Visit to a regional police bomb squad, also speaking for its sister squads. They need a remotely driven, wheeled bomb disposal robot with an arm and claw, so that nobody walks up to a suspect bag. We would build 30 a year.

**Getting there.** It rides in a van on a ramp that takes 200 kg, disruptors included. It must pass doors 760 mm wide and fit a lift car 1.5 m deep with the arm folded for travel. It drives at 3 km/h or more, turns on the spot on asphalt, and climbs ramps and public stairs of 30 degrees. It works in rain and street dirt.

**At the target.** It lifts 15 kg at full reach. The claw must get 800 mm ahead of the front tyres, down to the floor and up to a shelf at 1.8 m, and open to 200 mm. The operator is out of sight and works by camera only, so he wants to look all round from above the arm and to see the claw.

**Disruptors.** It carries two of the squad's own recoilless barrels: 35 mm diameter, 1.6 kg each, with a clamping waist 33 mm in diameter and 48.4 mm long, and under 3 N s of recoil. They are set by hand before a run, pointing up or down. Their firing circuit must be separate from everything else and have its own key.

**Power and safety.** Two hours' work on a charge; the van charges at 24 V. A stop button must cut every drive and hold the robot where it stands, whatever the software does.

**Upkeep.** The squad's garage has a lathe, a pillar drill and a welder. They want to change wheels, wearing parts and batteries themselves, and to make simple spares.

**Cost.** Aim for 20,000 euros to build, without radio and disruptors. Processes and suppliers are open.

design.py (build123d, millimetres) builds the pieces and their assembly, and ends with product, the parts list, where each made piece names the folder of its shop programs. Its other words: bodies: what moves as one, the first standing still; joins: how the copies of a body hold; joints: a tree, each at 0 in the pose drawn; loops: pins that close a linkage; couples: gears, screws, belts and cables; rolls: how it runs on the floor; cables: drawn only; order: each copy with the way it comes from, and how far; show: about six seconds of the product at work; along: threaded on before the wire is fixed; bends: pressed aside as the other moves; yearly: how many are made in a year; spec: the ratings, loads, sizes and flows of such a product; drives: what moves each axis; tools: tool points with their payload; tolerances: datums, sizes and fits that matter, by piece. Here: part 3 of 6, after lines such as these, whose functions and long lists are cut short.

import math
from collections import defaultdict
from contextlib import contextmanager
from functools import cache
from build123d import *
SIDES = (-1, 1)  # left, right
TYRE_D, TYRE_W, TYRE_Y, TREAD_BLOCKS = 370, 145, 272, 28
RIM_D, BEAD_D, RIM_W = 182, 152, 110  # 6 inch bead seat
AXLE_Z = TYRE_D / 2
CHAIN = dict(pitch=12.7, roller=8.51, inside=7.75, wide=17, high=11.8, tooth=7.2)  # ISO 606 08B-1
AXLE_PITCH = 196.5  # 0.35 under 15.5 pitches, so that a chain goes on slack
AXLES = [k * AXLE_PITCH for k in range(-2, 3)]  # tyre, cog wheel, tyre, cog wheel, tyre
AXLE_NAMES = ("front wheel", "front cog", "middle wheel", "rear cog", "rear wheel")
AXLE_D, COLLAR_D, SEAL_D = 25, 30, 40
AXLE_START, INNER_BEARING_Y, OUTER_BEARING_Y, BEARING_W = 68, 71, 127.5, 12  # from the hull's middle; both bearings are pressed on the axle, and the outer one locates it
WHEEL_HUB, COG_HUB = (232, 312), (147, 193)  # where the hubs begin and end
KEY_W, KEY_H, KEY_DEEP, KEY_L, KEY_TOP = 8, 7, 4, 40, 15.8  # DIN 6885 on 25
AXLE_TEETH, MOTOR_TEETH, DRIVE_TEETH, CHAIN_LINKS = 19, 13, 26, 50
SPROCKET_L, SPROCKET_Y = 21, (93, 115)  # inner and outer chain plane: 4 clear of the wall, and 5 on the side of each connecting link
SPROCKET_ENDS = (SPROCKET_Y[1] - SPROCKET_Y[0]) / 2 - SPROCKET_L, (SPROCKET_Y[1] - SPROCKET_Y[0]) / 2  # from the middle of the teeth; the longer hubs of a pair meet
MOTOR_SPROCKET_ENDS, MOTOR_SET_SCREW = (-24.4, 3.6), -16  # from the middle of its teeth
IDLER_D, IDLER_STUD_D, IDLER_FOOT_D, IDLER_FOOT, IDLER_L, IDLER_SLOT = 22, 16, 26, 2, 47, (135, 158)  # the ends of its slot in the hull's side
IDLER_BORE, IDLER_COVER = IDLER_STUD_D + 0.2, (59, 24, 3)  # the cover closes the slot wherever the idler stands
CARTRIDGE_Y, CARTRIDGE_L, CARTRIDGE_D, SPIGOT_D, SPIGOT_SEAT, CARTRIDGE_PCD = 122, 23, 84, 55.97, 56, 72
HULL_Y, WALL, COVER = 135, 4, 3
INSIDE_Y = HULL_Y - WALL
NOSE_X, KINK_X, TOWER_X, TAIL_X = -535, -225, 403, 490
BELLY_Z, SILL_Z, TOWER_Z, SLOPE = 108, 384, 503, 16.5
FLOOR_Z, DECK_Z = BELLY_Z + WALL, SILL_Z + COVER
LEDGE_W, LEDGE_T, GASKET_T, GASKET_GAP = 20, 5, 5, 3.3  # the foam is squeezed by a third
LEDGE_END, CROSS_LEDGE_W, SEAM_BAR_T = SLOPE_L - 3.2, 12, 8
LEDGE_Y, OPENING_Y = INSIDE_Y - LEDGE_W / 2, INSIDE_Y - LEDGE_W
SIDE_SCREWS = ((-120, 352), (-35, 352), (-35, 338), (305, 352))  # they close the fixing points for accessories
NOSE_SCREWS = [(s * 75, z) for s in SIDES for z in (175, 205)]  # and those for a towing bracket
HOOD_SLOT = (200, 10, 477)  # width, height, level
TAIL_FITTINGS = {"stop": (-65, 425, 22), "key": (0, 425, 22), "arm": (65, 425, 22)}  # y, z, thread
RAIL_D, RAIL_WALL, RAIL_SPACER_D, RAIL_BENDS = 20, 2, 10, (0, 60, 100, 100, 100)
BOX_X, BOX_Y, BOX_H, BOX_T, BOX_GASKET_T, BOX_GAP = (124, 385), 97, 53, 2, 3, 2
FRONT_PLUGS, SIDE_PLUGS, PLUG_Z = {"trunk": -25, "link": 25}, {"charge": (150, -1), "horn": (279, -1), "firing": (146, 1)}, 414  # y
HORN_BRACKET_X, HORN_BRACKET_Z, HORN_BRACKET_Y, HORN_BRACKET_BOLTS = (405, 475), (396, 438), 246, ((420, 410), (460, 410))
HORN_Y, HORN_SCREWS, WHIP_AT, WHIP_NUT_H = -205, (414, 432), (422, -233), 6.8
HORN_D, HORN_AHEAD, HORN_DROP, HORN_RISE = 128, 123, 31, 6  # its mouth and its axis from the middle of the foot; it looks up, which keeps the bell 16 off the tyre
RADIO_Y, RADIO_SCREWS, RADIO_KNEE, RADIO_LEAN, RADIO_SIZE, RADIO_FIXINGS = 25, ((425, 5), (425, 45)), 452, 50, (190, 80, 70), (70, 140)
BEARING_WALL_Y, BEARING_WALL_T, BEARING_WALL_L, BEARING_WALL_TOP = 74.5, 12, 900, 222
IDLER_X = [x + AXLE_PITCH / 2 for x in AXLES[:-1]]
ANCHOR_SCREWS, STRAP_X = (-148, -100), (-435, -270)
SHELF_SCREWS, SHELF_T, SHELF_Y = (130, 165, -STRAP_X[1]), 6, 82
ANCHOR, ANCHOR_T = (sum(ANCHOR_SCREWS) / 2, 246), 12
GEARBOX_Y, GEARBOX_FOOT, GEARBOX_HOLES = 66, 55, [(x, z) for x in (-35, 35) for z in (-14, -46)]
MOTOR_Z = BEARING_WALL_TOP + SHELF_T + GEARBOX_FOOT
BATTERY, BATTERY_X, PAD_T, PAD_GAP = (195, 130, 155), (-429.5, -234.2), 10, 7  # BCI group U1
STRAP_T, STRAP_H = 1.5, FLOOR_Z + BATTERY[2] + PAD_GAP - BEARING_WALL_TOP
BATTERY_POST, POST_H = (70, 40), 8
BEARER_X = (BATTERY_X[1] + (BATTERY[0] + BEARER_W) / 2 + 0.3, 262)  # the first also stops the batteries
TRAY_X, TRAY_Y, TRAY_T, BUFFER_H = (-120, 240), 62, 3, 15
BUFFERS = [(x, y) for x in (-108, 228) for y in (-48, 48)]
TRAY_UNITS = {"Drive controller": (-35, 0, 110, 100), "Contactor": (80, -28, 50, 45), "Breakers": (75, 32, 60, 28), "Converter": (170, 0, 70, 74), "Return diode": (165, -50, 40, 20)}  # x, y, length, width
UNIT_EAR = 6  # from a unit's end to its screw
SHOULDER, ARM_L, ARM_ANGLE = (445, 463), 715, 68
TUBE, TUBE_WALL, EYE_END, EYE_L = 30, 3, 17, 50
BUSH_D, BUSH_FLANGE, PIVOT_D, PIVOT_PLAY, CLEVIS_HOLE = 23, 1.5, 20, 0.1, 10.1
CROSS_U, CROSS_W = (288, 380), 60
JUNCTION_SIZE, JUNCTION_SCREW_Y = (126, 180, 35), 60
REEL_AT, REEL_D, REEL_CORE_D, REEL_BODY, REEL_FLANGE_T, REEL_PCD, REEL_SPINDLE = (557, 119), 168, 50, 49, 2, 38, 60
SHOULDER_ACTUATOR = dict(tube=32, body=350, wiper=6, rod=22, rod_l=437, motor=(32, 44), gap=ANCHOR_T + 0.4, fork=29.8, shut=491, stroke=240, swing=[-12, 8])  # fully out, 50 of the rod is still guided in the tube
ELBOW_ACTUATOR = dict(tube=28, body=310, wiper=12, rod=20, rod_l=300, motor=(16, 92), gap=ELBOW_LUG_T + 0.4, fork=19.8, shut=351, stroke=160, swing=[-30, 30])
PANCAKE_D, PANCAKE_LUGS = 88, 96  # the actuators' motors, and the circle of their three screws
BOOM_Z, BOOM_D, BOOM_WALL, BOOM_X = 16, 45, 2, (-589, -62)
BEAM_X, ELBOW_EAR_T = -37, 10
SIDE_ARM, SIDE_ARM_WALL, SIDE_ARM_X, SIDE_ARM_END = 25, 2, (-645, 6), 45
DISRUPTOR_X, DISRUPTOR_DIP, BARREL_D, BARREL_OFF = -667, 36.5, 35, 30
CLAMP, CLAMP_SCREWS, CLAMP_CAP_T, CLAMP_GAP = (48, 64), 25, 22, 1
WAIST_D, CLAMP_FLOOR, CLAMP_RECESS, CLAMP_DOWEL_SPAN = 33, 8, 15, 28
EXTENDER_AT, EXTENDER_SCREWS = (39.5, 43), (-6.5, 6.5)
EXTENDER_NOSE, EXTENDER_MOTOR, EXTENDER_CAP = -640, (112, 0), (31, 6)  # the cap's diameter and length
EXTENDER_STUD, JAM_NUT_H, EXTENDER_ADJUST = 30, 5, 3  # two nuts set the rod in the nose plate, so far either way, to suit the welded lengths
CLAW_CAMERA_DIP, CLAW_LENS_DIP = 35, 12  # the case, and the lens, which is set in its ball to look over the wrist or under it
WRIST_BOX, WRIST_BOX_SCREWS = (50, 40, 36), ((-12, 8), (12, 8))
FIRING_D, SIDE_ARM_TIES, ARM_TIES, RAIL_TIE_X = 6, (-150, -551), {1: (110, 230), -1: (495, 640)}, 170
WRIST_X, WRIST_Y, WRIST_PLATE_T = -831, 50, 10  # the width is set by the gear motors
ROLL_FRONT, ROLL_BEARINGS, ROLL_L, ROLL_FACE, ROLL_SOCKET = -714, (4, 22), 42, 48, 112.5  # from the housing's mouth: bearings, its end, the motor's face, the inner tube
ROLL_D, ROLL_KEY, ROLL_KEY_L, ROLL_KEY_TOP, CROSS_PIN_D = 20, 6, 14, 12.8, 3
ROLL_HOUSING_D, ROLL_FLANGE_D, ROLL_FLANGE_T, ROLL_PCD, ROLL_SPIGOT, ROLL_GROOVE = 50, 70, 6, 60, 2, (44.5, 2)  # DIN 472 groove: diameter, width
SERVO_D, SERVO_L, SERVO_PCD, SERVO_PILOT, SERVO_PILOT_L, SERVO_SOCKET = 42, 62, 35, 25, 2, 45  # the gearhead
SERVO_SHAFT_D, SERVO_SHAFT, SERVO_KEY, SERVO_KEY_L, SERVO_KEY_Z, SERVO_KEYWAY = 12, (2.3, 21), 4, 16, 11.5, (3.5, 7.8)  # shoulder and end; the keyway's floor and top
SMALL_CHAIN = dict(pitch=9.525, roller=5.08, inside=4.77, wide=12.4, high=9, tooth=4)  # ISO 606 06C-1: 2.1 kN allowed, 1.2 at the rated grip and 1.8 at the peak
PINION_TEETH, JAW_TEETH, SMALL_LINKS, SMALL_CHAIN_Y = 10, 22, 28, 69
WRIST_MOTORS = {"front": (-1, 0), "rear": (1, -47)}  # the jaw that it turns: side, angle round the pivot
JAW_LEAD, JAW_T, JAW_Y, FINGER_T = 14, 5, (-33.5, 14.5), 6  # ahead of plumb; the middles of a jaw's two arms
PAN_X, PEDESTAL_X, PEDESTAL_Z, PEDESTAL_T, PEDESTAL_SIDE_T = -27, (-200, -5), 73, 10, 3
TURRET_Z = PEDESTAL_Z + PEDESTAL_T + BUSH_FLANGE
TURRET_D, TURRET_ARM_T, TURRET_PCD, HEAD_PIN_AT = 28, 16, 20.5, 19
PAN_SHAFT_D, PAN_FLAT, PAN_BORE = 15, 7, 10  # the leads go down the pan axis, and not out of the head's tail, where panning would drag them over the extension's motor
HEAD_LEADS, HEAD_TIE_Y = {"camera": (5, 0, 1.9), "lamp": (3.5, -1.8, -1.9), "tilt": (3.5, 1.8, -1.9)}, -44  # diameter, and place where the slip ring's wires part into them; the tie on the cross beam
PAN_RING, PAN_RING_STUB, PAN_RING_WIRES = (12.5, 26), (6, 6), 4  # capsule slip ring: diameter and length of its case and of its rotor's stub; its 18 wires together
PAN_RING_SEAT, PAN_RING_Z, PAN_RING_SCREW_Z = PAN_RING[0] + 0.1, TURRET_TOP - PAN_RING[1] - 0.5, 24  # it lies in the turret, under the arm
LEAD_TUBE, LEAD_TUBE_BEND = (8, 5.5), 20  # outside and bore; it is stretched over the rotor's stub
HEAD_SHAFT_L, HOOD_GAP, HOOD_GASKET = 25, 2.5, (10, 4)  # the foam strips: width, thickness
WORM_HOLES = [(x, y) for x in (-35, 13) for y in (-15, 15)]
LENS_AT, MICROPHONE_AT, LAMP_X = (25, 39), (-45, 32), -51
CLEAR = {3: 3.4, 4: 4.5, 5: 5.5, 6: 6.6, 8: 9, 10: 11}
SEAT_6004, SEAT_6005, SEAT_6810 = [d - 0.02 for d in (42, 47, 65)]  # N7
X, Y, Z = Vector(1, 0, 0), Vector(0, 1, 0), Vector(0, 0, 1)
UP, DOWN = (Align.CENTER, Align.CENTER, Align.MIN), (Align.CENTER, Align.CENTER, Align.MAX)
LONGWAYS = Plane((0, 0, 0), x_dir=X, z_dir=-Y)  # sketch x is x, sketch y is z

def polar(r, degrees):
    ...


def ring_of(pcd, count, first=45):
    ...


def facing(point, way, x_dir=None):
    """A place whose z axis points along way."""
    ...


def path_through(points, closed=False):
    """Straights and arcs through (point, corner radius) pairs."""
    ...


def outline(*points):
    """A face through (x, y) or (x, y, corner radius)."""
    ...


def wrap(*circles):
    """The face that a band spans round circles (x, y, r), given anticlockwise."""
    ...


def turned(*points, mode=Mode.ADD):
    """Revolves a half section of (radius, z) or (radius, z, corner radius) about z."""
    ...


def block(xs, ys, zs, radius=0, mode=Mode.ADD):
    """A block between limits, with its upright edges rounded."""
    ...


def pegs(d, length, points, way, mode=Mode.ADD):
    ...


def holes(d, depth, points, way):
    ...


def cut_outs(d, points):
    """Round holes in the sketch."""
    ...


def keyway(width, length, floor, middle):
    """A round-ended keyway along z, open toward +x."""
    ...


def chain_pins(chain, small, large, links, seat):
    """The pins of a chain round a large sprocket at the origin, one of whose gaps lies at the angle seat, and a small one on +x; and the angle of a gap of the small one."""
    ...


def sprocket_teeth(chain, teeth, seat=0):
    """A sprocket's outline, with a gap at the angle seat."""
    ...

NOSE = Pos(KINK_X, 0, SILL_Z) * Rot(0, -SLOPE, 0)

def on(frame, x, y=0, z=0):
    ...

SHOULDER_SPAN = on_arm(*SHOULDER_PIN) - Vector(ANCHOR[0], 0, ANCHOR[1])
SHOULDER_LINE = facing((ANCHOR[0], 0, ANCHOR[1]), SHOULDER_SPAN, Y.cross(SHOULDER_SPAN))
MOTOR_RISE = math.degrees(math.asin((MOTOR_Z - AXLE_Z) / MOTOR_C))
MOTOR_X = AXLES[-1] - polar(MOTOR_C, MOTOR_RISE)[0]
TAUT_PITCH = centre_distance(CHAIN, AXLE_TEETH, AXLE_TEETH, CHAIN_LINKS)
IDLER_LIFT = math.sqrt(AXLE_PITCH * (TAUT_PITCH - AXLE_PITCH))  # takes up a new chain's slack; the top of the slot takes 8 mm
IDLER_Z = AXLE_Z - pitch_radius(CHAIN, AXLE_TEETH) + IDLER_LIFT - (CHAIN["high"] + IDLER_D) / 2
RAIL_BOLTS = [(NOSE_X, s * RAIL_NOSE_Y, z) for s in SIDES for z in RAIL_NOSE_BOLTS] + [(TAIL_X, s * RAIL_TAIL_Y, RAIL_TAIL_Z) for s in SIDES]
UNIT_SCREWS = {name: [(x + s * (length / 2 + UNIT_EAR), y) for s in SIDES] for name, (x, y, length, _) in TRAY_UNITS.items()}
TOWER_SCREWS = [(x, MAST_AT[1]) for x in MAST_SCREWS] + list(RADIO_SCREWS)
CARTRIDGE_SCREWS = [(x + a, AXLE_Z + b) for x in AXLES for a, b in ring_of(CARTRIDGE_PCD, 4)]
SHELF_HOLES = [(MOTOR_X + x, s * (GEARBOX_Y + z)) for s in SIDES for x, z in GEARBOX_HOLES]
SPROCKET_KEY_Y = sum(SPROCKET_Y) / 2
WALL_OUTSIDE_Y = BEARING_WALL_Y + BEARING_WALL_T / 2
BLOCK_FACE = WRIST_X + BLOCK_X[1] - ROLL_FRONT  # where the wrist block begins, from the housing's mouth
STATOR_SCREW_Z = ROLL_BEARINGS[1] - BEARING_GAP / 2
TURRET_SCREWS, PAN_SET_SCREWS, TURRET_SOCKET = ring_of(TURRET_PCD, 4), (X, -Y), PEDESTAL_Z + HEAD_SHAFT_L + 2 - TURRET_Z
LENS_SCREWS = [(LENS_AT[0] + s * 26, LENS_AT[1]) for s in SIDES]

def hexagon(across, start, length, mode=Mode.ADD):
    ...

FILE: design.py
@cache
def make_cable_tie(size, corner, lead=FIRING_D):
    """Round a square tube and the lead that lies on its +x face."""
    half = size / 2 - corner
    circles = [(size / 2 + lead / 2, 0, lead / 2), (half, half, corner), (-half, half, corner), (-half, -half, corner), (half, -half, corner)]
    with BuildPart() as tie:
        with BuildSketch():
            add(wrap(*[(x, y, r + 1) for x, y, r in circles]))
            with Locations((half - 3, size / 2 + 2.5)):
                Rectangle(6, 4)
            add(wrap(*circles), mode=Mode.SUBTRACT)
        extrude(amount=2.4, both=True)
    return tie.part


@cache
def make_rail_tie():
    """Its tail hangs along +x."""
    with BuildPart() as tie:
        with BuildSketch():
            Circle(RAIL_D / 2 + 1)
            for length, width in ((RAIL_D / 2 + 5, 6), (RAIL_D / 2 + 30, 1)):
                Rectangle(length, width, align=(Align.MIN, Align.CENTER))
            cut_outs(RAIL_D, [(0, 0)])
        extrude(amount=2.4, both=True)
    return tie.part


@cache
def make_grommet(hole, t):
    """The sheet's outer face is z = 0."""
    bore, lip, edge = hole / 2 - 2.5, hole / 2 + hole / 12, hole / 40
    with BuildPart() as grommet:
        turned((bore, -t - 2, edge), (lip, -t - 2, edge), (lip, -t, edge), (hole / 2, -t), (hole / 2, 0), (lip, 0, edge), (lip, 2, edge), (bore, 2, edge))
    return grommet.part


@cache
def make_tube_plug():
    with BuildPart() as plug:
        Box(SIDE_ARM, SIDE_ARM, 3, align=UP)
        Box(SIDE_ARM - 2 * SIDE_ARM_WALL, SIDE_ARM - 2 * SIDE_ARM_WALL, 12, align=DOWN)
    return plug.part


@cache
def make_rail_plug():
    with BuildPart() as plug:
        turned((0, -9), (RAIL_D / 2 - RAIL_WALL - 0.5, -9), (RAIL_D / 2 - RAIL_WALL, -8), (RAIL_D / 2 - RAIL_WALL, 0), (RAIL_D / 2, 0), (RAIL_D / 2, 3, 2), (0, 3))
    return plug.part


@cache
def make_buffer():
    with BuildPart() as buffer:
        Cylinder(10, BUFFER_H, align=UP)
        holes(5, 6.5, [(0, 0, 0)], Z)
        holes(5, 6.5, [(0, 0, BUFFER_H)], -Z)
    return buffer.part


@cache
def make_tyre():
    r, half, bead, lip = TYRE_D / 2, TYRE_W / 2, BEAD_D / 2, RIM_W / 2 - 3
    outer = [(bead, lip), (RIM_D / 2 + 1, lip), (RIM_D / 2 + 3, lip + 7, 3), (130, half + 1, 55), (r - 13, half - 9, 36)]
    inner = [(bead, lip - 9), (RIM_D / 2, lip - 8), (130, half - 6, 35), (r - 19, half - 15, 30)]
    both = lambda side, crown: [*side, (crown, 0, 150), *[(p[0], -p[1], *p[2:]) for p in side[::-1]]]
    rows = [(r, 0, 0, 0, 20, 22), (r - 3.5, 26, 8, 0.5, 17, 22), (r - 12.5, 48, 33, 0, 16, 22), (r - 28, 64, 60, 0.5, 17, 18), (r - 48, half - 0.5, 84, 0, 16, 9)]  # radius, side, lean, stagger, width, length
    with BuildPart() as tyre:
        with BuildPart(mode=Mode.PRIVATE) as sector:
            revolve(LONGWAYS * outline(*both(outer, r - 5), *both(inner, r - 12)[::-1]), Axis.Z, 360 / TREAD_BLOCKS)
            for radius, z, lean, stagger, wide, long in rows:
                with Locations(*[Rot(0, 0, k * 360 / TREAD_BLOCKS) * Pos(radius, 0, s * z) * Rot(0, 90 - s * lean, 0) for k in ((stagger,) if stagger else (0, 1)) for s in (SIDES if z else (1,))]):
                    Box(wide, long, 7.5 if lean < 70 else 5, align=DOWN)
            split(bisect_by=Plane(z_dir=Y, origin=(0, 0, 0)), keep=Keep.TOP)
            split(bisect_by=Plane(z_dir=polar(1, 360 / TREAD_BLOCKS - 90), origin=(0, 0, 0)), keep=Keep.TOP)
        skin = sector.faces() - sector.faces().sort_by(SortBy.AREA).filter_by(GeomType.PLANE)[-2:]
        add(Solid(Shell([face.rotate(Axis.Z, k * 360 / TREAD_BLOCKS) for k in range(TREAD_BLOCKS) for face in skin])), clean=False)
    return tyre.part


@cache
def make_rim():
    r, bead, lip, hub = RIM_D / 2, BEAD_D / 2, RIM_W / 2, [y - TYRE_Y for y in WHEEL_HUB]
    with BuildPart() as rim:
        turned((AXLE_D / 2, hub[0]), (19, hub[0]), (19, 27), (bead - 8, 27, 7), (bead - 5, 36), (bead - 3, 36), (bead - 3, -lip, 6), (r, -lip), (r, 3 - lip), (bead, 3 - lip), (bead, lip - 3), (r, lip - 3), (r, lip),
               (bead - 3, lip, 6), (bead - 3, 41, 2), (bead - 8, 38, 2), (bead - 10, 30, 7), (19, 30, 3), (19, hub[1]), (AXLE_D / 2, hub[1]))
        block((0, KEY_TOP), (-KEY_W / 2, KEY_W / 2), hub, mode=Mode.SUBTRACT)
        pegs(8, 26, [(0, bead - 2.5, -17)], (0, -1, -0.45))  # valve
    return rim.part


@cache
def make_sprocket(teeth, bore, key, key_top, hub, ends=SPROCKET_ENDS):
    """About the middle of its teeth. The hub's ends are relieved to bear on inner rings only."""
    with BuildPart() as sprocket:
        extrude(sprocket_teeth(CHAIN, teeth), CHAIN["tooth"] / 2, both=True)
        pegs(hub, ends[1] - ends[0] - 2, [(0, 0, ends[0] + 1)], Z)
        pegs(bore + 6, ends[1] - ends[0], [(0, 0, ends[0])], Z)
        holes(bore + 0.02, ends[1] - ends[0], [(0, 0, ends[0])], Z)
        block((0, key_top), (-key / 2, key / 2), ends, mode=Mode.SUBTRACT)
        if teeth == MOTOR_TEETH:
            holes(6, hub / 2, [(0, 0, MOTOR_SET_SCREW)], X)  # M6 set screw on the key
    return sprocket.part


PINION_HUB = (SERVO_SHAFT[0] + WRIST_Y - SMALL_CHAIN_Y, SMALL_CHAIN["tooth"] / 2 + 0.3)


@cache
def make_pinion():
    """About the middle of its teeth; its hub runs in the wrist plate's bush, which takes the chain's pull off the gearhead."""
    start, length = (0, 0, PINION_HUB[0]), PINION_HUB[1] - PINION_HUB[0]
    with BuildPart() as pinion:
        extrude(sprocket_teeth(SMALL_CHAIN, PINION_TEETH), SMALL_CHAIN["tooth"] / 2, both=True)
        pegs(PIVOT_D - 0.04, length, [start], Z)
        holes(SERVO_SHAFT_D, length, [start], Z)
        block((0, SERVO_KEYWAY[1]), (-SERVO_KEY / 2, SERVO_KEY / 2), PINION_HUB, mode=Mode.SUBTRACT)
    return pinion.part


def roller_chain(chain, pins):
    with BuildPart() as links:
        with BuildSketch(mode=Mode.PRIVATE) as plates:
            with Locations(*pins):
                Circle(chain["high"] / 2)
            with Locations(*[Location((p + q) / 2, (0, 0, math.degrees(math.atan2(q.Y - p.Y, q.X - p.X)))) for p, q in zip(pins, pins[1:] + pins[:1])]):
                Rectangle(chain["pitch"], 0.72 * chain["high"])
        for z in (-chain["wide"] / 2, chain["inside"] / 2):
            extrude(Plane.XY.offset(z) * plates.sketch, (chain["wide"] - chain["inside"]) / 2, dir=Z)
        with Locations(*pins):
            Cylinder(chain["roller"] / 2, chain["inside"])
    return links.part


@cache
def make_axle_chain():
    """Its lower run rises to the idler."""
    pins = chain_pins(CHAIN, AXLE_TEETH, AXLE_TEETH, CHAIN_LINKS, 90)[0]
    shares = [min(max(p.X / TAUT_PITCH, 0), 1) for p in pins]
    return roller_chain(CHAIN, [p + Vector((AXLE_PITCH - TAUT_PITCH) * f, 2 * IDLER_LIFT * min(f, 1 - f) * (p.Y < 0)) for p, f in zip(pins, shares)])


MOTOR_PINS, MOTOR_GAP = chain_pins(CHAIN, MOTOR_TEETH, DRIVE_TEETH, CHAIN_LINKS, 90 - MOTOR_RISE)
JAW_PINS = {jaw: chain_pins(SMALL_CHAIN, PINION_TEETH, JAW_TEETH, SMALL_LINKS, 90 - JAW_LEAD - angle) for jaw, (_, angle) in WRIST_MOTORS.items()}


@cache
def make_motor_chain():
    return roller_chain(CHAIN, MOTOR_PINS)


@cache
def make_jaw_chain(jaw):
    return roller_chain(SMALL_CHAIN, JAW_PINS[jaw][0])


@cache
def make_drive_motor(side):
    """The shaft leaves along y on that side; motor and brake lie toward +x."""
    with BuildPart() as motor:
        extrude(LONGWAYS * outline((-50, -GEARBOX_FOOT), (50, -GEARBOX_FOOT), (50, 72, 6), (-50, 72, 25)), 60, dir=-side * Y)
        pegs(80, 150, [(50, -side * 25, 40)], X)
        pegs(68, 35, [(200, -side * 25, 40)], X)  # spring brake
        holes(20.1, 40, [(0, 0, 0)], -side * Y)
        holes(8, 14, [(x, side * y, -GEARBOX_FOOT) for x, y in GEARBOX_HOLES], Z)
    return motor.part


MOTOR_KEY_Y, MOTOR_KEY_L, MOTOR_SHAFT_L = SPROCKET_Y[0] + sum(MOTOR_SPROCKET_ENDS) / 2 - GEARBOX_Y, 25, 32


@cache
def make_drive_shaft():
    with BuildPart() as shaft:
        turned((0, -40), (10, -40), (10, MOTOR_SHAFT_L - 0.5), (9.5, MOTOR_SHAFT_L), (0, MOTOR_SHAFT_L))
        keyway(6, MOTOR_KEY_L, 6.5, MOTOR_KEY_Y)
    return shaft.part


def fork(sizes, z, way):
    """A fork round a pin along y at z; its root lies 26 further along way."""
    extrude(LONGWAYS * outline((-10, z + way * 26), (-10, z - way * 10, 10), (10, z - way * 10, 10), (10, z + way * 26)), sizes["fork"] / 2, both=True)
    block((-10, 10), (-sizes["gap"] / 2, sizes["gap"] / 2), (z - way * 10, z + way * 19), mode=Mode.SUBTRACT)
    holes(CLEVIS_HOLE, sizes["fork"], [(0, -sizes["fork"] / 2, z)], Y)


def actuator_case(sizes, gearbox):
    """From the rear pin, along z."""
    with BuildPart() as case:
        fork(sizes, 0, 1)
        extrude(LONGWAYS * gearbox, 18, both=True)
        pegs(sizes["tube"], sizes["body"] - sizes["wiper"] - 48, [(0, 0, 48)], Z)
        holes(sizes["rod"] + 0.2, sizes["body"], [(0, 0, sizes["shut"] - sizes["rod_l"] - 2)], Z)
    return case.part


@cache
def make_shoulder_actuator():
    x, z = SHOULDER_ACTUATOR["motor"]
    return actuator_case(SHOULDER_ACTUATOR, outline((-22, 26, 4), (x + 16, 26, 16), (x + 16, z + 20, 16), (18, z + 42, 5), (-22, z + 42, 5)))


@cache
def make_elbow_actuator():
    x, z = ELBOW_ACTUATOR["motor"]
    return actuator_case(ELBOW_ACTUATOR, outline((-16, 26), (20, 26), (x + 18, z, 30), (18, z + 42, 5), (-26, z + 42, 5), (-26, 44, 8)))


@cache
def make_actuator_motor():
    """A flat motor in a stepped, pressed can, which three screws hold shut."""
    r, lugs = PANCAKE_D / 2, ring_of(PANCAKE_LUGS, 3, 0)
    with BuildPart() as motor:
        turned((0, 0), (r, 0), (r, 12, 2), (41, 13), (41, 24, 3), (34, 26), (34, 33, 3), (24, 35), (24, 38, 1.5), (11, 39), (11, 44, 3), (0, 44))
        for lug in lugs:
            extrude(wrap((0.8 * lug[0], 0.8 * lug[1], 9), (*lug, 5)), 8, dir=Z)
        pegs(6, 2.5, [(x, y, 8) for x, y in lugs], Z)
    return motor.part


def wiper(sizes):
    r, bore = sizes["tube"] / 2, sizes["rod"] / 2 + 0.1
    with BuildPart() as ring:
        turned((bore, -sizes["wiper"]), (r, -sizes["wiper"]), (r, -2), (r - 2, 0), (bore, 0))
    return ring.part


@cache
def make_shoulder_wiper():
    return wiper(SHOULDER_ACTUATOR)


@cache
def make_elbow_wiper():
    return wiper(ELBOW_ACTUATOR)


def actuator_rod(sizes):
    """From the front pin, along -z."""
    with BuildPart() as rod:
        fork(sizes, 0, -1)
        hexagon(17, -26, -7)
        pegs(sizes["rod"], sizes["rod_l"] - 33, [(0, 0, -33)], -Z)
    return rod.part


@cache
def make_shoulder_rod():
    return actuator_rod(SHOULDER_ACTUATOR)


@cache
def make_elbow_rod():
    return actuator_rod(ELBOW_ACTUATOR)


@cache
def make_extension_actuator():
    """Along x, with the elbow at x = 0."""
    foot, (x, z), nose = BOOM_Z - EXTENDER_AT[1], EXTENDER_MOTOR, EXTENDER_NOSE + EXTENDER_CAP[1]
    with BuildPart() as case:
        extrude(LONGWAYS * outline((x - 36, z - 23, 6), (x + 32, z - 23, 6), (x + 32, z + 23, 6), (x - 36, z + 23, 6)), 17.5, both=True)
        pegs(25, x - nose, [(x, 0, 0)], -X)
        block((BEAM_X - TUBE / 2 + 1, BEAM_X + TUBE / 2), (-12, 12), (foot, 0))
        holes(16.2, 40 - nose, [(nose, 0, 0)], X)
        holes(6, 13, [(BEAM_X + x, 0, foot) for x in EXTENDER_SCREWS], Z)
    return case.part


@cache
def make_extension_cap():
    """Guides and wipes the rod."""
    r, length = EXTENDER_CAP[0] / 2, EXTENDER_CAP[1]
    with BuildPart() as cap:
        turned((8.1, 0), (r, 0, 1), (r, length, 1), (8.1, length))
    return cap.part


@cache
def make_extension_rod():
    with BuildPart() as rod:
        turned((0, -EXTENDER_STUD), (5, -EXTENDER_STUD), (5, 0), (8, 0), (8, 560), (0, 560))
    return rod.part


@cache
def make_servo(tail):
    """Planetary gear motor; its face lies on z = 0, and its socket toward +y."""
    r, end = tail[0] / 2, -SERVO_L - tail[1]
    with BuildPart() as motor:
        turned((0, end), (r, end), (r, -SERVO_L), (SERVO_D / 2, -SERVO_L), (SERVO_D / 2, 0), (SERVO_PILOT / 2, 0), (SERVO_PILOT / 2, SERVO_PILOT_L - 0.2), (7.55, SERVO_PILOT_L - 0.2), (7.55, -12), (0, -12))
        holes(4, 10, [(x, y, 0) for x, y in ring_of(SERVO_PCD, 4)], -Z)
        holes(8, 7, [(0, SERVO_D / 2, -SERVO_SOCKET)], -Y)
    return motor.part

@cache
def make_servo_shaft():
    r, (shoulder, end) = SERVO_SHAFT_D / 2 - 0.01, SERVO_SHAFT
    with BuildPart() as shaft:
        turned((0, -12), (7.5, -12), (7.5, shoulder), (r, shoulder), (r, end - 0.5), (r - 0.5, end), (0, end))
        keyway(SERVO_KEY, SERVO_KEY_L, SERVO_KEYWAY[0], SERVO_KEY_Z)
        holes(4, 10, [(0, 0, end)], -Z)
    return shaft.part


@cache
def make_motor_plug():
    with BuildPart() as plug:
        turned((0, -6), (4, -6), (4, 0), (5, 0), (5, 10), (3.5, 14), (0, 14))
    return plug.part


ANGLED_PLUG = 16, 10.5  # where its lead leaves, along x and z


@cache
def make_angled_plug():
    with BuildPart() as plug:
        turned((0, -6), (4, -6), (4, 0), (5, 0), (5, 15.5, 1), (0, 15.5))
        pegs(7, ANGLED_PLUG[0], [(0, 0, ANGLED_PLUG[1])], X)
    return plug.part


@cache
def make_wrist_box():
    """Stands on x = 0; its gland grips the coiled cord."""
    length, wide, high = WRIST_BOX
    with BuildPart() as box:
        with BuildSketch(Plane.YZ):
            RectangleRounded(wide, high, 4)
        extrude(amount=length)
        pegs(15, 16, [(length, 0, 0)], X)
        holes(4, 8, [(0, y, z) for y, z in WRIST_BOX_SCREWS], X)
    return box.part


@cache
def make_head_shaft():
    """8 mm, with a cross hole along x."""
    with BuildPart() as shaft:
        pegs(7.98, HEAD_SHAFT_L + 12, [(0, 0, -12)], Z)
        holes(CROSS_PIN_D, 8, [(-4, 0, HEAD_PIN_AT)], X)
    return shaft.part


WORM_CASE_T = 33


@cache
def make_pan_shaft():
    """Hollow, with two flats; it goes right through its gearbox."""
    with BuildPart() as shaft:
        turned((PAN_BORE / 2, -WORM_CASE_T, 1), (PAN_SHAFT_D / 2 - 0.01, -WORM_CASE_T), (PAN_SHAFT_D / 2 - 0.01, HEAD_SHAFT_L), (PAN_BORE / 2, HEAD_SHAFT_L))
        with Locations(*[facing(way * PAN_FLAT + HEAD_PIN_AT * Z, way, Z) for way in PAN_SET_SCREWS]):
            Box(2 * (HEAD_SHAFT_L - HEAD_PIN_AT), PAN_SHAFT_D, 1, align=UP, mode=Mode.SUBTRACT)
    return shaft.part


@cache
def make_worm_motor(shaft, depth):
    """Its face lies on z = 0, and the motor toward -x."""
    with BuildPart() as motor:
        block((-40, 18), (-20, 20), (-WORM_CASE_T, 0), 4)
        pegs(31.5, 52, [(-40, 0, -WORM_CASE_T / 2)], -X)
        holes(shaft + 0.1, depth, [(0, 0, 0)], -Z)
        holes(4, 8, [(x, y, 0) for x, y in WORM_HOLES], -Z)
    return motor.part


@cache
def make_slip_ring_stator():
    r, spigot = ROLL_HOUSING_D / 2, SEAT_6004 / 2 - 0.05
    with BuildPart() as stator:
        turned((13.1, -14.5), (r, -14.5), (r, 0), (spigot, 0), (spigot, 1.8), (13.1, 1.8))
        extrude(LONGWAYS * outline((r - 1, -6), (r + 2, -6), (r + 2, STATOR_SCREW_Z + 4), (r, STATOR_SCREW_Z + 4), (r, 0), (r - 1, 0)), 4, both=True)  # the tab that keeps it from turning
        holes(CLEAR[3], 2, [(r, 0, STATOR_SCREW_Z)], X)
    return stator.part


@cache
def make_slip_ring_rotor():
    with BuildPart() as rotor:
        turned((ROLL_D / 2 + 0.05, BLOCK_FACE), (20, BLOCK_FACE), (20, -14.7), (13, -14.7), (13, ROLL_BEARINGS[0]), (ROLL_D / 2 + 0.05, ROLL_BEARINGS[0]))
    return rotor.part


@cache
def make_pan_ring_case():
    """Stands on z = 0; its wires leave at the top."""
    with BuildPart() as case:
        pegs(*PAN_RING, [(0, 0, 0)], Z)
        holes(PAN_RING_STUB[0] + 0.1, PAN_RING[1] - 3, [(0, 0, 0)], Z)
    return case.part


@cache
def make_pan_ring_rotor():
    """Its wires leave by the stub, below z = 0."""
    d, stub = PAN_RING_STUB
    with BuildPart() as rotor:
        pegs(d, stub + PAN_RING[1] - 3, [(0, 0, -stub)], Z)
    return rotor.part


@cache
def make_tipped_screw(d, length):
    """A set screw whose nylon tip presses on z = 0."""
    with BuildPart() as screw:
        turned((0, 0), (d / 4, 0), (d / 4, 1), (d / 2, 1), (d / 2, length), (0, length))
        hexagon(d / 2, length, -0.4 * length, Mode.SUBTRACT)
    return screw.part


LEAD_TUBE_Z = BOOM_Z + LEAD_TUBE[0] / 2
LEAD_TUBE_PATH = [((PAN_X, 0, TURRET_Z + PAN_RING_Z - 0.5), 0), ((PAN_X, 0, LEAD_TUBE_Z), LEAD_TUBE_BEND), ((BEAM_X, HEAD_TIE_Y + 14, LEAD_TUBE_Z), LEAD_TUBE_BEND), ((BEAM_X, HEAD_TIE_Y - 8, LEAD_TUBE_Z), 0)]


@cache
def make_lead_tube():
    """From the slip ring's rotor down the pan shaft to the tie on the cross beam: it sheathes the rotor's wires, and keeps the rotor still without loading its bearings."""
    with BuildPart() as tube:
        with BuildSketch(Plane(LEAD_TUBE_PATH[0][0])):
            Circle(LEAD_TUBE[0] / 2)
            cut_outs(LEAD_TUBE[1], [(0, 0)])
        sweep(path=path_through(LEAD_TUBE_PATH))
    return tube.part


@cache
def make_disruptor():
    """The muzzle points along -z. A counter-charge of water leaves the breech and cancels the recoil; the waist takes what is left to the clamp."""
    r, waist, half = BARREL_D / 2, WAIST_D / 2, CLAMP[0] / 2 + 0.2
    with BuildPart() as disruptor:
        turned((0, -150), (13, -150), (13, -218), (r - 1, -218), (r, -217), (r, -half), (waist, -half), (waist, half), (r, half), (r, 32), (21.5, 32), (23.5, 34), (23.5, 80), (21.5, 82), (0, 82))
        holes(26, 40, [(0, 0, 82)], -Z)
    return disruptor.part


@cache
def make_claw_camera(dip):
    """Its foot stands on x = 0, and its case leans toward -z. The lens sits in a ball, and looks so many degrees down."""
    case = Rot(0, -CLAW_CAMERA_DIP, 0) * Pos(-34, 0, 12)
    ball, aim = on(case, -17, 0, 2), -X.rotate(Axis.Y, -dip)
    with BuildPart() as camera:
        with Locations(case):
            Box(46, 32, 32)
        with Locations(facing(ball, -aim, Y)):
            Sphere(12)
        holes(11, 4, [ball + 9.5 * aim], aim)
        block((-22, 0), (-11, 11), (-11, 11))
        holes(5, 9, [(0, 0, 0)], -X)
    return camera.part


@cache
def make_zoom_camera():
    """Its flange lies on z = 0, and it looks along +z."""
    with BuildPart() as camera:
        block((-31, 31), (-22, 22), (-38, 0), 3)
        turned((0, 0), (19, 0), (19, 24), (17, 24), (17, 30), (14, 30), (14, 27), (0, 27))
        holes(3, 7, [(y - LENS_AT[0], 0, 0) for y, _ in LENS_SCREWS], -Z)
    return camera.part


LAMP_BODY = Pos(-4, 0, 47) * Rot(0, -22, 0)


@cache
def make_lamp():
    """Its stud points down from z = 0; it shines toward -x."""
    with BuildPart() as lamp:
        turned((0, -14), (4, -14), (4, 0), (12, 0), (12, 5), (8, 7), (8, 24), (0, 24))
        for start, end, wide, high in ((-30, -20, 136, 66), (-20, 12, 128, 58), (12, 28, 104, 42)):
            extrude(Plane(LAMP_BODY * Plane.YZ.offset(start).location) * outline(*[(a * wide / 2, b * high / 2, 12) for a, b in ((-1, -1), (1, -1), (1, 1), (-1, 1))]), end - start, dir=Plane(LAMP_BODY).x_dir)
        with Locations(LAMP_BODY * Pos(-28, 0, 0)):
            Box(4, 116, 48, mode=Mode.SUBTRACT)
        with Locations(*[LAMP_BODY * Pos(-31.5, 0, z) for z in (-12, 12)]):
            Box(3, 130, 4)  # stone guard
        with Locations(LAMP_BODY * Pos(-31.5, 0, 0)):
            Box(3, 4, 62)
    return lamp.part


@cache
def make_lamp_glass():
    with BuildPart() as glass:
        Box(3, 116, 48)
    return glass.part


HORN = Pos(sum(HORN_SCREWS) / 2, HORN_Y, HORN_BRACKET_Z[1] - WALL)
HORN_BELL = Pos(0, 0, -HORN_DROP) * Rot(0, 90 + HORN_RISE, 0) * Pos(0, 0, -HORN_AHEAD)
HORN_FIXINGS = [(x - HORN.position.X, 0, 0) for x in HORN_SCREWS]


@cache
def make_horn():
    """Hangs by its foot under z = 0; the mouth looks toward -x."""
    r, foot = HORN_D / 2, HORN_FIXINGS[1][0] + 7
    half = outline((0, 140), (26, 140, 8), (29, 100), (35, 45, 60), (r - 2, 5), (r, 5), (r, 0), (r - 5, 0), (32, 43, 60), (26, 85), (18, 85), (18, 30), (10, 22, 8), (0, 22))
    with BuildPart() as horn:
        revolve(HORN_BELL * (LONGWAYS * half), Axis.Z.located(HORN_BELL))
        block((-foot, foot - 1), (-10, 10), (-14, 0))
        holes(5, 8, HORN_FIXINGS, -Z)
    return horn.part


@cache
def make_whip():
    with BuildPart() as whip:
        turned((0, -8), (4, -8), (4, 0), (9, 0), (9, 8), (6, 12), (6, 22), (8.5, 24), (8.5, 34), (5, 38), (5, 56), (1.25, 62), (1.25, 930), (0, 930))
    return whip.part


@cache
def make_mast():
    coils = [(r + (15 - r) * math.sin(math.pi * (k + 0.5) / 16) * 0.8 + bulge, 128 + 6 * k + rise) for k in range(16) for r, bulge, rise in ((10, -1.5, 0), (10, 0, 3))]
    with BuildPart() as mast:
        turned((0, -18), (5, -18), (5, 0), (14, 0), (14, 126, 2), (10, 126), *coils, (9, 225), (9, 235), (6.5, 238), (6.5, 520, 3), (0, 520))
    return mast.part


@cache
def make_radio():
    with BuildPart() as radio:
        length, wide, high = RADIO_SIZE
        block((30, 30 + length), (-wide / 2, wide / 2), (0, high), 4)
        pegs(18, 14, [(30, 0, high / 2)], -X)  # socket
        holes(5, 8, [(s, 0, 0) for s in RADIO_FIXINGS], Z)
    return radio.part


JUNCTION_SCREWS = [(sum(CROSS_U) / 2 - u, s * JUNCTION_SCREW_Y) for u in CROSS_U for s in SIDES]
JUNCTION_CORNERS = [(a * (JUNCTION_SIZE[0] / 2 - 7), b * (JUNCTION_SIZE[1] / 2 - 7)) for a in SIDES for b in SIDES]
JUNCTION_PORTS = {"trunk": ((JUNCTION_SIZE[0] / 2, -30, 18), X), "left": ((-JUNCTION_SIZE[0] / 2, -60, 18), -X), "middle": ((-JUNCTION_SIZE[0] / 2, 0, 18), -X), "right": ((-JUNCTION_SIZE[0] / 2, 60, 18), -X)}


@cache
def make_junction_box():
    length, wide, high = JUNCTION_SIZE
    with BuildPart() as box:
        block((-length / 2, length / 2), (-wide / 2, wide / 2), (0, high - 3), 6)
        block((3 - length / 2, length / 2 - 3), (3 - wide / 2, wide / 2 - 3), (3, high), 3, Mode.SUBTRACT)
        block((-10, 10), (-70, 70), (3, 22))  # terminal strip
        pegs(11, high - 6, [(x, y, 3) for x, y in JUNCTION_CORNERS], Z)
        holes(4, 12, [(x, y, high - 3) for x, y in JUNCTION_CORNERS], -Z)
        holes(CLEAR[5], 3, [(x, y, 0) for x, y in JUNCTION_SCREWS], Z)
        for point, way in JUNCTION_PORTS.values():
            pegs(22, 12, [point], way)  # glands
            holes(16, 16, [Vector(point) - 4 * way], way)
    return box.part


@cache
def make_junction_lid():
    length, wide, _ = JUNCTION_SIZE
    with BuildPart() as lid:
        block((-length / 2, length / 2), (-wide / 2, wide / 2), (0, 3), 6)
        holes(CLEAR[4], 3, [(x, y, 0) for x, y in JUNCTION_CORNERS], Z)
    return lid.part


@cache
def make_reel_cable():
    with BuildPart() as coil:
        turns = [(REEL_D / 2 - 8 - 3 * (k % 2) - 2 * (k % 3 == 0), k * REEL_BODY / 18) for k in range(19)]
        turned((REEL_CORE_D / 2, 0), *turns, (REEL_CORE_D / 2, REEL_BODY))
    return coil.part


@cache
def make_battery():
    with BuildPart() as battery:
        block((-BATTERY[0] / 2, BATTERY[0] / 2), (-BATTERY[1] / 2, BATTERY[1] / 2), (0, BATTERY[2]), 5)
        pegs(14, POST_H, posts := [(s * BATTERY_POST[0], BATTERY_POST[1], BATTERY[2]) for s in SIDES], Z)
        holes(6, POST_H, posts, Z)  # M6 inserts
    return battery.part


@cache
def make_terminal_fuse():
    """Its tab lies on a battery's post."""
    with BuildPart() as fuse:
        block((-10, 46), (-10, 10), (0, 5), 3)
        block((22, 46), (-11, 11), (0, 34), 2)
        holes(CLEAR[6], 5, [(0, 0, 0)], Z)
    return fuse.part


@cache
def make_vent():
    with BuildPart() as vent:
        Box(HOOD_SLOT[1] + 12, HOOD_SLOT[0] + 12, 0.5, align=UP)
    return vent.part


UNIT_HEIGHTS = {"Drive controller": 32, "Contactor": 58, "Breakers": 28, "Converter": 32, "Return diode": 24}
UNIT_TERMINALS = {"Drive controller": (-30, 0, 30), "Contactor": (0,), "Breakers": (-7, 7), "Converter": (-20, 20), "Return diode": (0,)}  # across, at each end


@cache
def make_tray_unit(name):
    _, _, length, wide = TRAY_UNITS[name]
    high = UNIT_HEIGHTS[name]
    with BuildPart() as unit:
        block((-length / 2, length / 2), (-wide / 2, wide / 2), (0, high), 3)
        block((-length / 2 - 2 * UNIT_EAR, length / 2 + 2 * UNIT_EAR), (-8, 8), (0, 3), 3)
        holes(CLEAR[4], 3, [(s * (length / 2 + UNIT_EAR), 0, 0) for s in SIDES], Z)
        pegs(8, 7, [(s * (length / 2 - 10), y, high) for s in SIDES for y in UNIT_TERMINALS[name]], Z)
    return unit.part


@cache
def make_panel_socket(d):
    """The panel's face is z = 0."""
    r = d / 2
    with BuildPart() as socket:
        turned((0, -10), (r, -10), (r, 0), (r + 2, 0), (r + 2, 3), (r, 3), (r, 11), (0, 11))
    return socket.part


@cache
def make_cable_plug(d, length):
    """Its coupling nut screws onto a panel socket."""
    r = d / 2
    with BuildPart() as plug:
        turned((0, 11), (r, 11), (r, 4), (r + 2.5, 4), (r + 2.5, 15), (r, 16), (r, length - 4), (r - 1, length), (0, length))
    return plug.part


@cache
def make_stop_button():
    with BuildPart() as button:
        turned((0, -38), (11, -38), (11, 0), (15, 0), (15, 8), (9, 8), (9, 16), (20, 16), (20, 27, 7), (0, 27))
    return button.part


@cache
def make_key_switch():
    with BuildPart() as switch:
        turned((0, -38), (11, -38), (11, 0), (14, 0), (14, 6), (12, 8), (0, 8))
        block((-11, 11), (-1.2, 1.2), (8, 30), 1)
    return switch.part


@cache
def make_microphone():
    with BuildPart() as microphone:
        turned((0, -16), (6, -16), (6, 0), (10, 0), (10, 5), (7, 5), (7, 4), (0, 4))
    return microphone.part


# ======== Assembly, in the order of work

PLACES, BODIES, JOINS, JOINTS, COUPLES, LOOPS, DRIVES, ORDER = defaultdict(list), defaultdict(list), [], [], [], [], [], []
BENCHES = [ORDER]
SCREW_NAMES = {"ISO4762": "Cap screw", "ISO7380": "Button screw", "ISO10642": "Countersunk screw", "ISO4017": "Hex bolt", "ISO4026": "Set screw"}


def way_of(place, way=Z):
    return on(place, *way) - place.position


def fit(piece, body, place, **joins):
    """One more copy of a piece on a body; weld=, press= and so on name the copies that it is joined to."""
    PLACES[piece].append(place)
    name = f"{piece}-{len(PLACES[piece])}"
    BODIES[body].append(name)
    JOINS.extend([name, other, word] for word, others in joins.items() for other in others)
    return name


def step(names, way=None, travel=40):
    """way is where the copies come from, or a list of moves from their place outward, or a word such as "wound"."""
    how = {} if way is None else {"in_place": way} if isinstance(way, str) else {"path": [list(v) for v in way]} if isinstance(way, list) else {"from": list(Vector(way).normalized()), "travel": travel}
    BENCHES[-1].append({"put": names, **how})


def put(piece, body, place, way=None, travel=40, **joins):
    step([name := fit(piece, body, place, **joins)], way, travel)
    return name


@contextmanager
def bench(name, way, travel=40):
    """A group that is built aside and then put in."""
    BENCHES.append(steps := [])
    yield
    BENCHES.pop()
    BENCHES[-1].append({"group": name, "steps": steps})
    step(["@" + name], way, travel)


def screws(standard, d, length, body, frame, points, way, path=None):
    """Screws whose heads look along way."""
    # Screws and pins in tapped holes go in with thread locker, which no join names
    step([fit(f"{SCREW_NAMES[standard]} M{d}x{length}", body, frame * facing(p, way)) for p in points], path or way_of(frame, way), length + 5)


def clinch_nuts(d, body, frame, points, way, sheet):
    """Pressed into the side of a sheet that looks along way."""
    step([fit(f"Clinch nut M{d}", body, frame * facing(p, way), press=[sheet]) for p in points], way_of(frame, way), 8)


def panel_fitting(piece, d, body, place, t, nut_path=None):
    put(piece, body, place, way_of(place), 45)
    put(f"Panel nut M{d}", body, place * Pos(0, 0, -t) * Rot(180, 0, 0), nut_path or -way_of(place), 15)


def bearing(size, outer_body, inner_body, place, way, housing=None, shaft=None):
    rings = [fit(f"Bearing {size} outer ring", outer_body, place, press=[housing] if housing else []), fit(f"Bearing {size} inner ring", inner_body, place, press=[shaft] if shaft else [])]
    step(rings, way, 40)
    return rings


def cross_pin(length, body, place, hub, shaft):
    put(f"Spring pin 3x{length}", body, place, way_of(place, X), 35, press=[hub, shaft])


def dowels(d, length, body, frame, points, way, seat):
    """Dowels whose outer ends lie at the points and look along way; they are pressed into seat."""
    step([fit(f"Dowel {d}x{length}", body, frame * facing(p, -way), press=[seat]) for p in points], way_of(frame, way), length + 5)


def joint(name, kind, parent, child, at, axis, span=None, **more):
    JOINTS.append({"name": name, "type": kind, "on": parent, "moves": child, "at": list(at), "axis": list(axis), **({"range": span} if span else {}), **more})


def drive(name, by, rated, peak, speed, **more):
    DRIVES.append({"joint": name, "by": by, "rated": rated, "peak": peak, "speed": speed, "brake": True, **more})


def clevis(sizes, body, point, side, nut_path=None):
    """A shoulder screw through an actuator's fork, with its head on that side."""
    length = round(sizes["fork"])
    put(f"Shoulder screw 10x{length}", body, foot := facing(point - side * length / 2 * Y, side * Y), side * Y, length + 15)
    put("Lock nut M8", body, foot * Rot(180, 0, 0), nut_path or -side * Y, 15)


HOME, HAND = Location(), {-1: "left", 1: "right"}


CROSS_LEDGES = [NOSE * Pos(CROSS_LEDGE_W / 2 - LEDGE_END, 0, -GASKET_GAP), Pos(TOWER_X - CROSS_LEDGE_W / 2, 0, SILL_Z - GASKET_GAP)]


def build_hull():
    belly, sides, ledges = put("Belly", "hull", HOME), [], []
    for inward in (X, -X):
        clinch_nuts(6, "hull", HOME, [Vector(bolt) + WALL * inward for bolt in RAIL_BOLTS if bolt[0] * inward.X < 0], inward, belly)
    clinch_nuts(6, "hull", HOME, [(NOSE_X + WALL, y, z) for y, z in NOSE_SCREWS], X, belly)
    bearers = [put("Bearer", "hull", Pos(x, 0, FLOOR_Z), Z, weld=[belly]) for x in BEARER_X]  # TIG
    for s in SIDES:
        put("Bearing wall", "hull", facing((0, s * WALL_OUTSIDE_Y, 0), s * Y, -s * X), Z, 300, weld=[belly])  # stitched on both sides
    for s in SIDES:
        with bench(f"{HAND[s]} side", s * Y):
            sides.append(put("Hull side" + " right" * (s > 0), "hull", Pos(0, s * (HULL_Y - WALL / 2), 0), weld=[belly, *bearers]))
            put("Shoulder block", "hull", facing((SHOULDER[0], s * INSIDE_Y, SHOULDER[1]), -s * Y), -s * Y, weld=sides[-1:])
            ledges.append(put("Ledge", "hull", Pos(0, s * LEDGE_Y, 0), -s * Y, weld=sides[-1:]))
            clinch_nuts(6, "hull", HOME, [(x, s * INSIDE_Y, z) for x, z in HORN_BRACKET_BOLTS], -s * Y, sides[-1])
            clinch_nuts(5, "hull", HOME, [(x, s * INSIDE_Y, z) for x, z in (*CARTRIDGE_SCREWS, *SIDE_SCREWS)], -s * Y, sides[-1])
    with bench("tail hood", Z, 130):
        hood = put("Tail hood", "hull", HOME, weld=[belly, *sides])
        clinch_nuts(5, "hull", HOME, [(x, y, TOWER_Z - WALL) for x, y in TOWER_SCREWS], -Z, hood)
    for place, wall in zip(CROSS_LEDGES, (belly, hood)):
        put("Cross ledge", "hull", place, way_of(place, (0.3 * (wall == belly), 0, 1)), 130, weld=[*ledges, wall])
    put("Vent", "hull", facing((TOWER_X + WALL, 0, HOOD_SLOT[2] - WALL), X, Z), [6 * X, -130 * Z, -100 * X, 300 * Z], glue=[hood])  # lets the batteries' gas out
    for s in SIDES:
        screws("ISO7380", 5, 8, "hull", HOME, [(x, s * HULL_Y, z) for x, z in SIDE_SCREWS], s * Y)
    screws("ISO7380", 6, 12, "hull", HOME, [(NOSE_X, y, z) for y, z in NOSE_SCREWS], -X)
    for piece, (y, z, d) in zip(("Stop button", "Key switch", "Arming switch"), TAIL_FITTINGS.values()):
        panel_fitting(piece, d, "hull", facing((TAIL_X, y, z), X), WALL, [-42 * X, -95 * Z, -100 * X, 300 * Z])


def axle_frame(s, k):
    return facing((AXLES[k], 0, AXLE_Z), s * Y, -Z if k % 2 else Z)


def build_side_drive(s):
    """Five stub axles, chained to each other. Each is pulled out with its cartridge after its inner circlip and four outside screws. Returns the rear axle's large sprocket."""
    wheels = {}
    for k, x in enumerate(IDLER_X, 1):
        foot, cover = facing((x, s * INSIDE_Y, IDLER_Z), -s * Y), facing((x, s * HULL_Y, IDLER_Z), s * Y, Z)
        with bench(f"{HAND[s]} idler {k}", [120 * Z, -s * 62 * Y, 300 * Z]):
            put("Idler stud", "hull", foot)
            put("Idler", "hull", foot * Pos(0, 0, IDLER_FOOT), -s * Y, 50)
        put("Idler cover", "hull", cover, s * Y, 10)
        screws("ISO4017", 8, 25, "hull", cover, [(0, 0, IDLER_COVER[2])], Z)  # a flat 13 mm spanner reaches it from below, between side and cog wheel
    for k, name in enumerate(AXLE_NAMES):
        body, frame = f"{HAND[s]} {name}", axle_frame(s, k)
        joint(body, "hinge", "hull", body, frame.position + s * OUTER_BEARING_Y * Y, -Y)
        floating = bearing(6005, "hull", body, frame * Pos(0, 0, INNER_BEARING_Y), [s * 80 * Y])[1]  # through the cartridge's seat; it slides into the wall on mounting paste
        for plane, y in enumerate(SPROCKET_Y):
            piece = {(0, 1): "Axle spacer", (4, 0): "Drive sprocket"}.get((k, plane), "Axle sprocket")
            from_above = [110 * Z, -s * 62 * Y, *[-80 * X] * (name == "rear wheel"), 300 * Z]
            wheels[k, plane] = put(piece, body, frame * (Pos(0, 0, SPROCKET_KEY_Y) if piece == "Axle spacer" else Pos(0, 0, y) * Rot(180 * plane, 0, 0)), from_above)
        with bench(f"{body} cartridge", s * Y, 90):
            cartridge = put("Cartridge", "hull", frame * Pos(0, 0, CARTRIDGE_Y))
            inner = bearing(6005, "hull", body, frame * Pos(0, 0, OUTER_BEARING_Y), -s * Y, cartridge)[1]
            put("Circlip 47", "hull", frame * Pos(0, 0, OUTER_BEARING_Y - 1.75), -s * Y, snap=[cartridge])
            put("Shaft seal", "hull", frame * Pos(0, 0, CARTRIDGE_Y + CARTRIDGE_L - 5), s * Y, 10, press=[cartridge])
            shaft = put("Cog axle" if k % 2 else "Wheel axle", body, frame, s * Y, 90, press=[inner, floating])
            put("Circlip 25", body, frame * Pos(0, 0, OUTER_BEARING_Y - 1.2), -s * Y, 70, snap=[shaft])
            put("Shims 25", body, frame * Pos(0, 0, SPROCKET_KEY_Y + SPROCKET_L), -s * Y, 70)
            put("Key 8x7x40", body, frame * Pos(AXLE_D / 2 - KEY_DEEP, 0, SPROCKET_KEY_Y), [4.2 * way_of(frame, X), -s * 70 * Y])
        # A bolt and a cup, which bears on the inner ring through the wall, draw the axle into the inner bearing, so that no ball takes the force.
        screws("ISO7380", 5, 16, "hull", frame, [(x, y, CARTRIDGE_Y + CARTRIDGE_L) for x, y in ring_of(CARTRIDGE_PCD, 4)], Z)  # the flange is bedded in sealant
        put("Circlip 25", body, frame * Pos(0, 0, INNER_BEARING_Y - 1.2), -s * Y, 10, snap=[shaft])
    for k in range(4):
        plane, way = k % 2, (-1) ** k
        chain = put("Axle chain", "hull", facing((AXLES[k + plane], s * SPROCKET_Y[plane], AXLE_Z), -way * Y, way * X), "wound")  # every chain is laid on open and closed by a connecting link, clip outward
        COUPLES.append({"follows": f"{HAND[s]} {AXLE_NAMES[k]}", "drive": f"{HAND[s]} {AXLE_NAMES[k + 1]}", "between": [wheels[k, plane], wheels[k + 1, plane]], "belt": chain})
    return wheels[4, 0]

def build_inside():
    large, small, toward = {s: build_side_drive(s) for s in SIDES}, {}, Vector(MOTOR_X - AXLES[-1], 0, MOTOR_Z - AXLE_Z).normalized()
    tray = Pos(0, 0, FLOOR_Z + BUFFER_H)
    with bench("electrics", Z, 300):
        clinch_nuts(4, "hull", tray, [p for pair in UNIT_SCREWS.values() for p in pair], -Z, put("Tray", "hull", tray))
        step([fit("Rubber buffer", "hull", Pos(x, y, FLOOR_Z)) for x, y in BUFFERS], -Z)
        screws("ISO7380", 5, 8, "hull", tray, [(x, y, TRAY_T) for x, y in BUFFERS], Z)
        for name, (x, y, *_) in TRAY_UNITS.items():
            put(name, "hull", tray * Pos(x, y, TRAY_T), Z)
            screws("ISO7380", 4, 8, "hull", tray, [(a, b, TRAY_T + 3) for a, b in UNIT_SCREWS[name]], Z)
    screws("ISO7380", 5, 10, "hull", HOME, [(x, y, BELLY_Z) for x, y in BUFFERS], -Z)
    with bench("motors", [4 * Z, -85 * X, 300 * Z]):
        put("Motor shelf", "hull", Pos(0, 0, BEARING_WALL_TOP))
        for s in SIDES:
            body, face = f"{HAND[s]} motor", Vector(MOTOR_X, s * GEARBOX_Y, MOTOR_Z)
            frame = facing(face, s * Y, toward.rotate(Axis.Y, MOTOR_GAP))
            step(motor := [fit(f"Drive motor {HAND[s]}", "hull", Pos(face)), fit("Drive motor shaft", body, frame)], Z)
            put("Key 6x6x25", body, frame * Pos(6.5, 0, MOTOR_KEY_Y), way_of(frame, X), 8)
            small[s] = put("Motor sprocket", body, frame * Pos(0, 0, SPROCKET_Y[0] - GEARBOX_Y), s * Y)
            screws("ISO4026", 6, 6, body, frame, [(18.5, 0, SPROCKET_Y[0] - GEARBOX_Y + MOTOR_SET_SCREW)], X)
            joint(body, "hinge", "hull", body, face, -Y)
            drive(f"{HAND[s]} rear wheel", motor, 90, 140, 336)  # 2.4 N m x 27 x 0.75 x 2 x 0.94 at 38 A, and the peak at 60 A; a turn on asphalt asks 88
        screws("ISO7380", 8, 16, "hull", HOME, [(x, y, BEARING_WALL_TOP) for x, y in SHELF_HOLES], -Z)
    seats = [Vector(x, s * BEARING_WALL_Y, BEARING_WALL_TOP + SHELF_T) for x in SHELF_SCREWS for s in SIDES]
    step([fit("Washer M6", "hull", Pos(p)) for p in seats], Z, 10)
    screws("ISO4762", 6, 20, "hull", HOME, [p + 1.6 * Z for p in seats], Z)
    for s in SIDES:
        chain = put("Motor chain", "hull", facing((AXLES[-1], s * SPROCKET_Y[0], AXLE_Z), Y, toward), "wound")
        COUPLES.append({"follows": f"{HAND[s]} motor", "drive": f"{HAND[s]} rear wheel", "between": [small[s], large[s]], "belt": chain})
        put("Anchor", "hull", Pos(ANCHOR[0], s * BEARING_WALL_Y, BEARING_WALL_TOP), Z)
        screws("ISO4762", 6, 25, "hull", HOME, [(x, s * BEARING_WALL_Y, BEARING_WALL_TOP + 12) for x in ANCHOR_SCREWS], Z)
    for s in SIDES:
        build_actuator("shoulder", s, SHOULDER_ACTUATOR, Pos(0, s * BEARING_WALL_Y, 0) * SHOULDER_LINE, SHOULDER_SPAN.length, "hull", "lower arm", -s)
    for x, strap_x in zip(BATTERY_X, STRAP_X):
        put("Battery", "hull", Pos(x, 0, FLOOR_Z), [15 * X, 300 * Z] if x == BATTERY_X[0] else Z, 300)
        with bench(f"strap {strap_x}", Z, 100):
            strap = put("Battery strap", "hull", Pos(strap_x, 0, BEARING_WALL_TOP))
            put("Battery pad", "hull", Pos(strap_x, 0, FLOOR_Z + BATTERY[2] + PAD_GAP - PAD_T), -Z, 60, glue=[strap])
        screws("ISO4762", 6, 12, "hull", HOME, [(strap_x, s * BEARING_WALL_Y, BEARING_WALL_TOP + STRAP_T) for s in SIDES], Z)
    put("Main fuse", "hull", PLUS_POST, Z)
    screws("ISO4762", 6, 12, "hull", PLUS_POST, [(0, 0, 5)], Z)


PLUS_POST = Pos(BATTERY_X[1] + BATTERY_POST[0], BATTERY_POST[1], FLOOR_Z + BATTERY[2] + POST_H)
ACTUATORS = {}


def build_actuator(kind, s, sizes, line, length, foot, head, motor_side):
    name, title, tip = f"{HAND[s]} {kind}", kind.capitalize(), on(line, 0, 0, length)
    case, rod, (x, z) = f"{name} actuator", f"{name} rod", sizes["motor"]
    ACTUATORS[kind, s] = [fit(f"{title} actuator", case, line), fit(f"{title} actuator rod", rod, line * Pos(0, 0, length)),
                          fit(f"{title} actuator motor", case, line * facing((x, motor_side * 18, z), motor_side * Y, (x, 0, z))), fit(f"{title} actuator wiper", case, line * Pos(0, 0, sizes["body"]))]
    step(ACTUATORS[kind, s], way_of(line), 250 if kind == "shoulder" else 40)
    clevis(sizes, case, line.position, -s, [14 * s * Y, -35 * X, -20 * s * Y, 300 * Z] if kind == "shoulder" else None)
    joint(f"{name} foot", "hinge", foot, case, line.position, Y, sizes["swing"])
    joint(f"{name} stroke", "slide", case, rod, line.position, way_of(line), [round(sizes["shut"] - length, 1), round(sizes["shut"] + sizes["stroke"] - length, 1)])
    LOOPS.append({"between": [rod, head], "at": list(tip), "axis": list(Y)})


PLUGS = {name: facing((BOX_X[0], y, PLUG_Z), -X) for name, y in FRONT_PLUGS.items()} | {name: facing((x, s * BOX_Y, PLUG_Z), s * Y) for name, (x, s) in SIDE_PLUGS.items()}
MATES = {"trunk": ("Trunk socket", "Trunk plug"), "link": ("Panel socket", "Cable plug"), "charge": ("Charge socket", "Socket cap"), "horn": ("Horn socket", "Horn plug"), "firing": ("Firing socket", "Firing plug")}
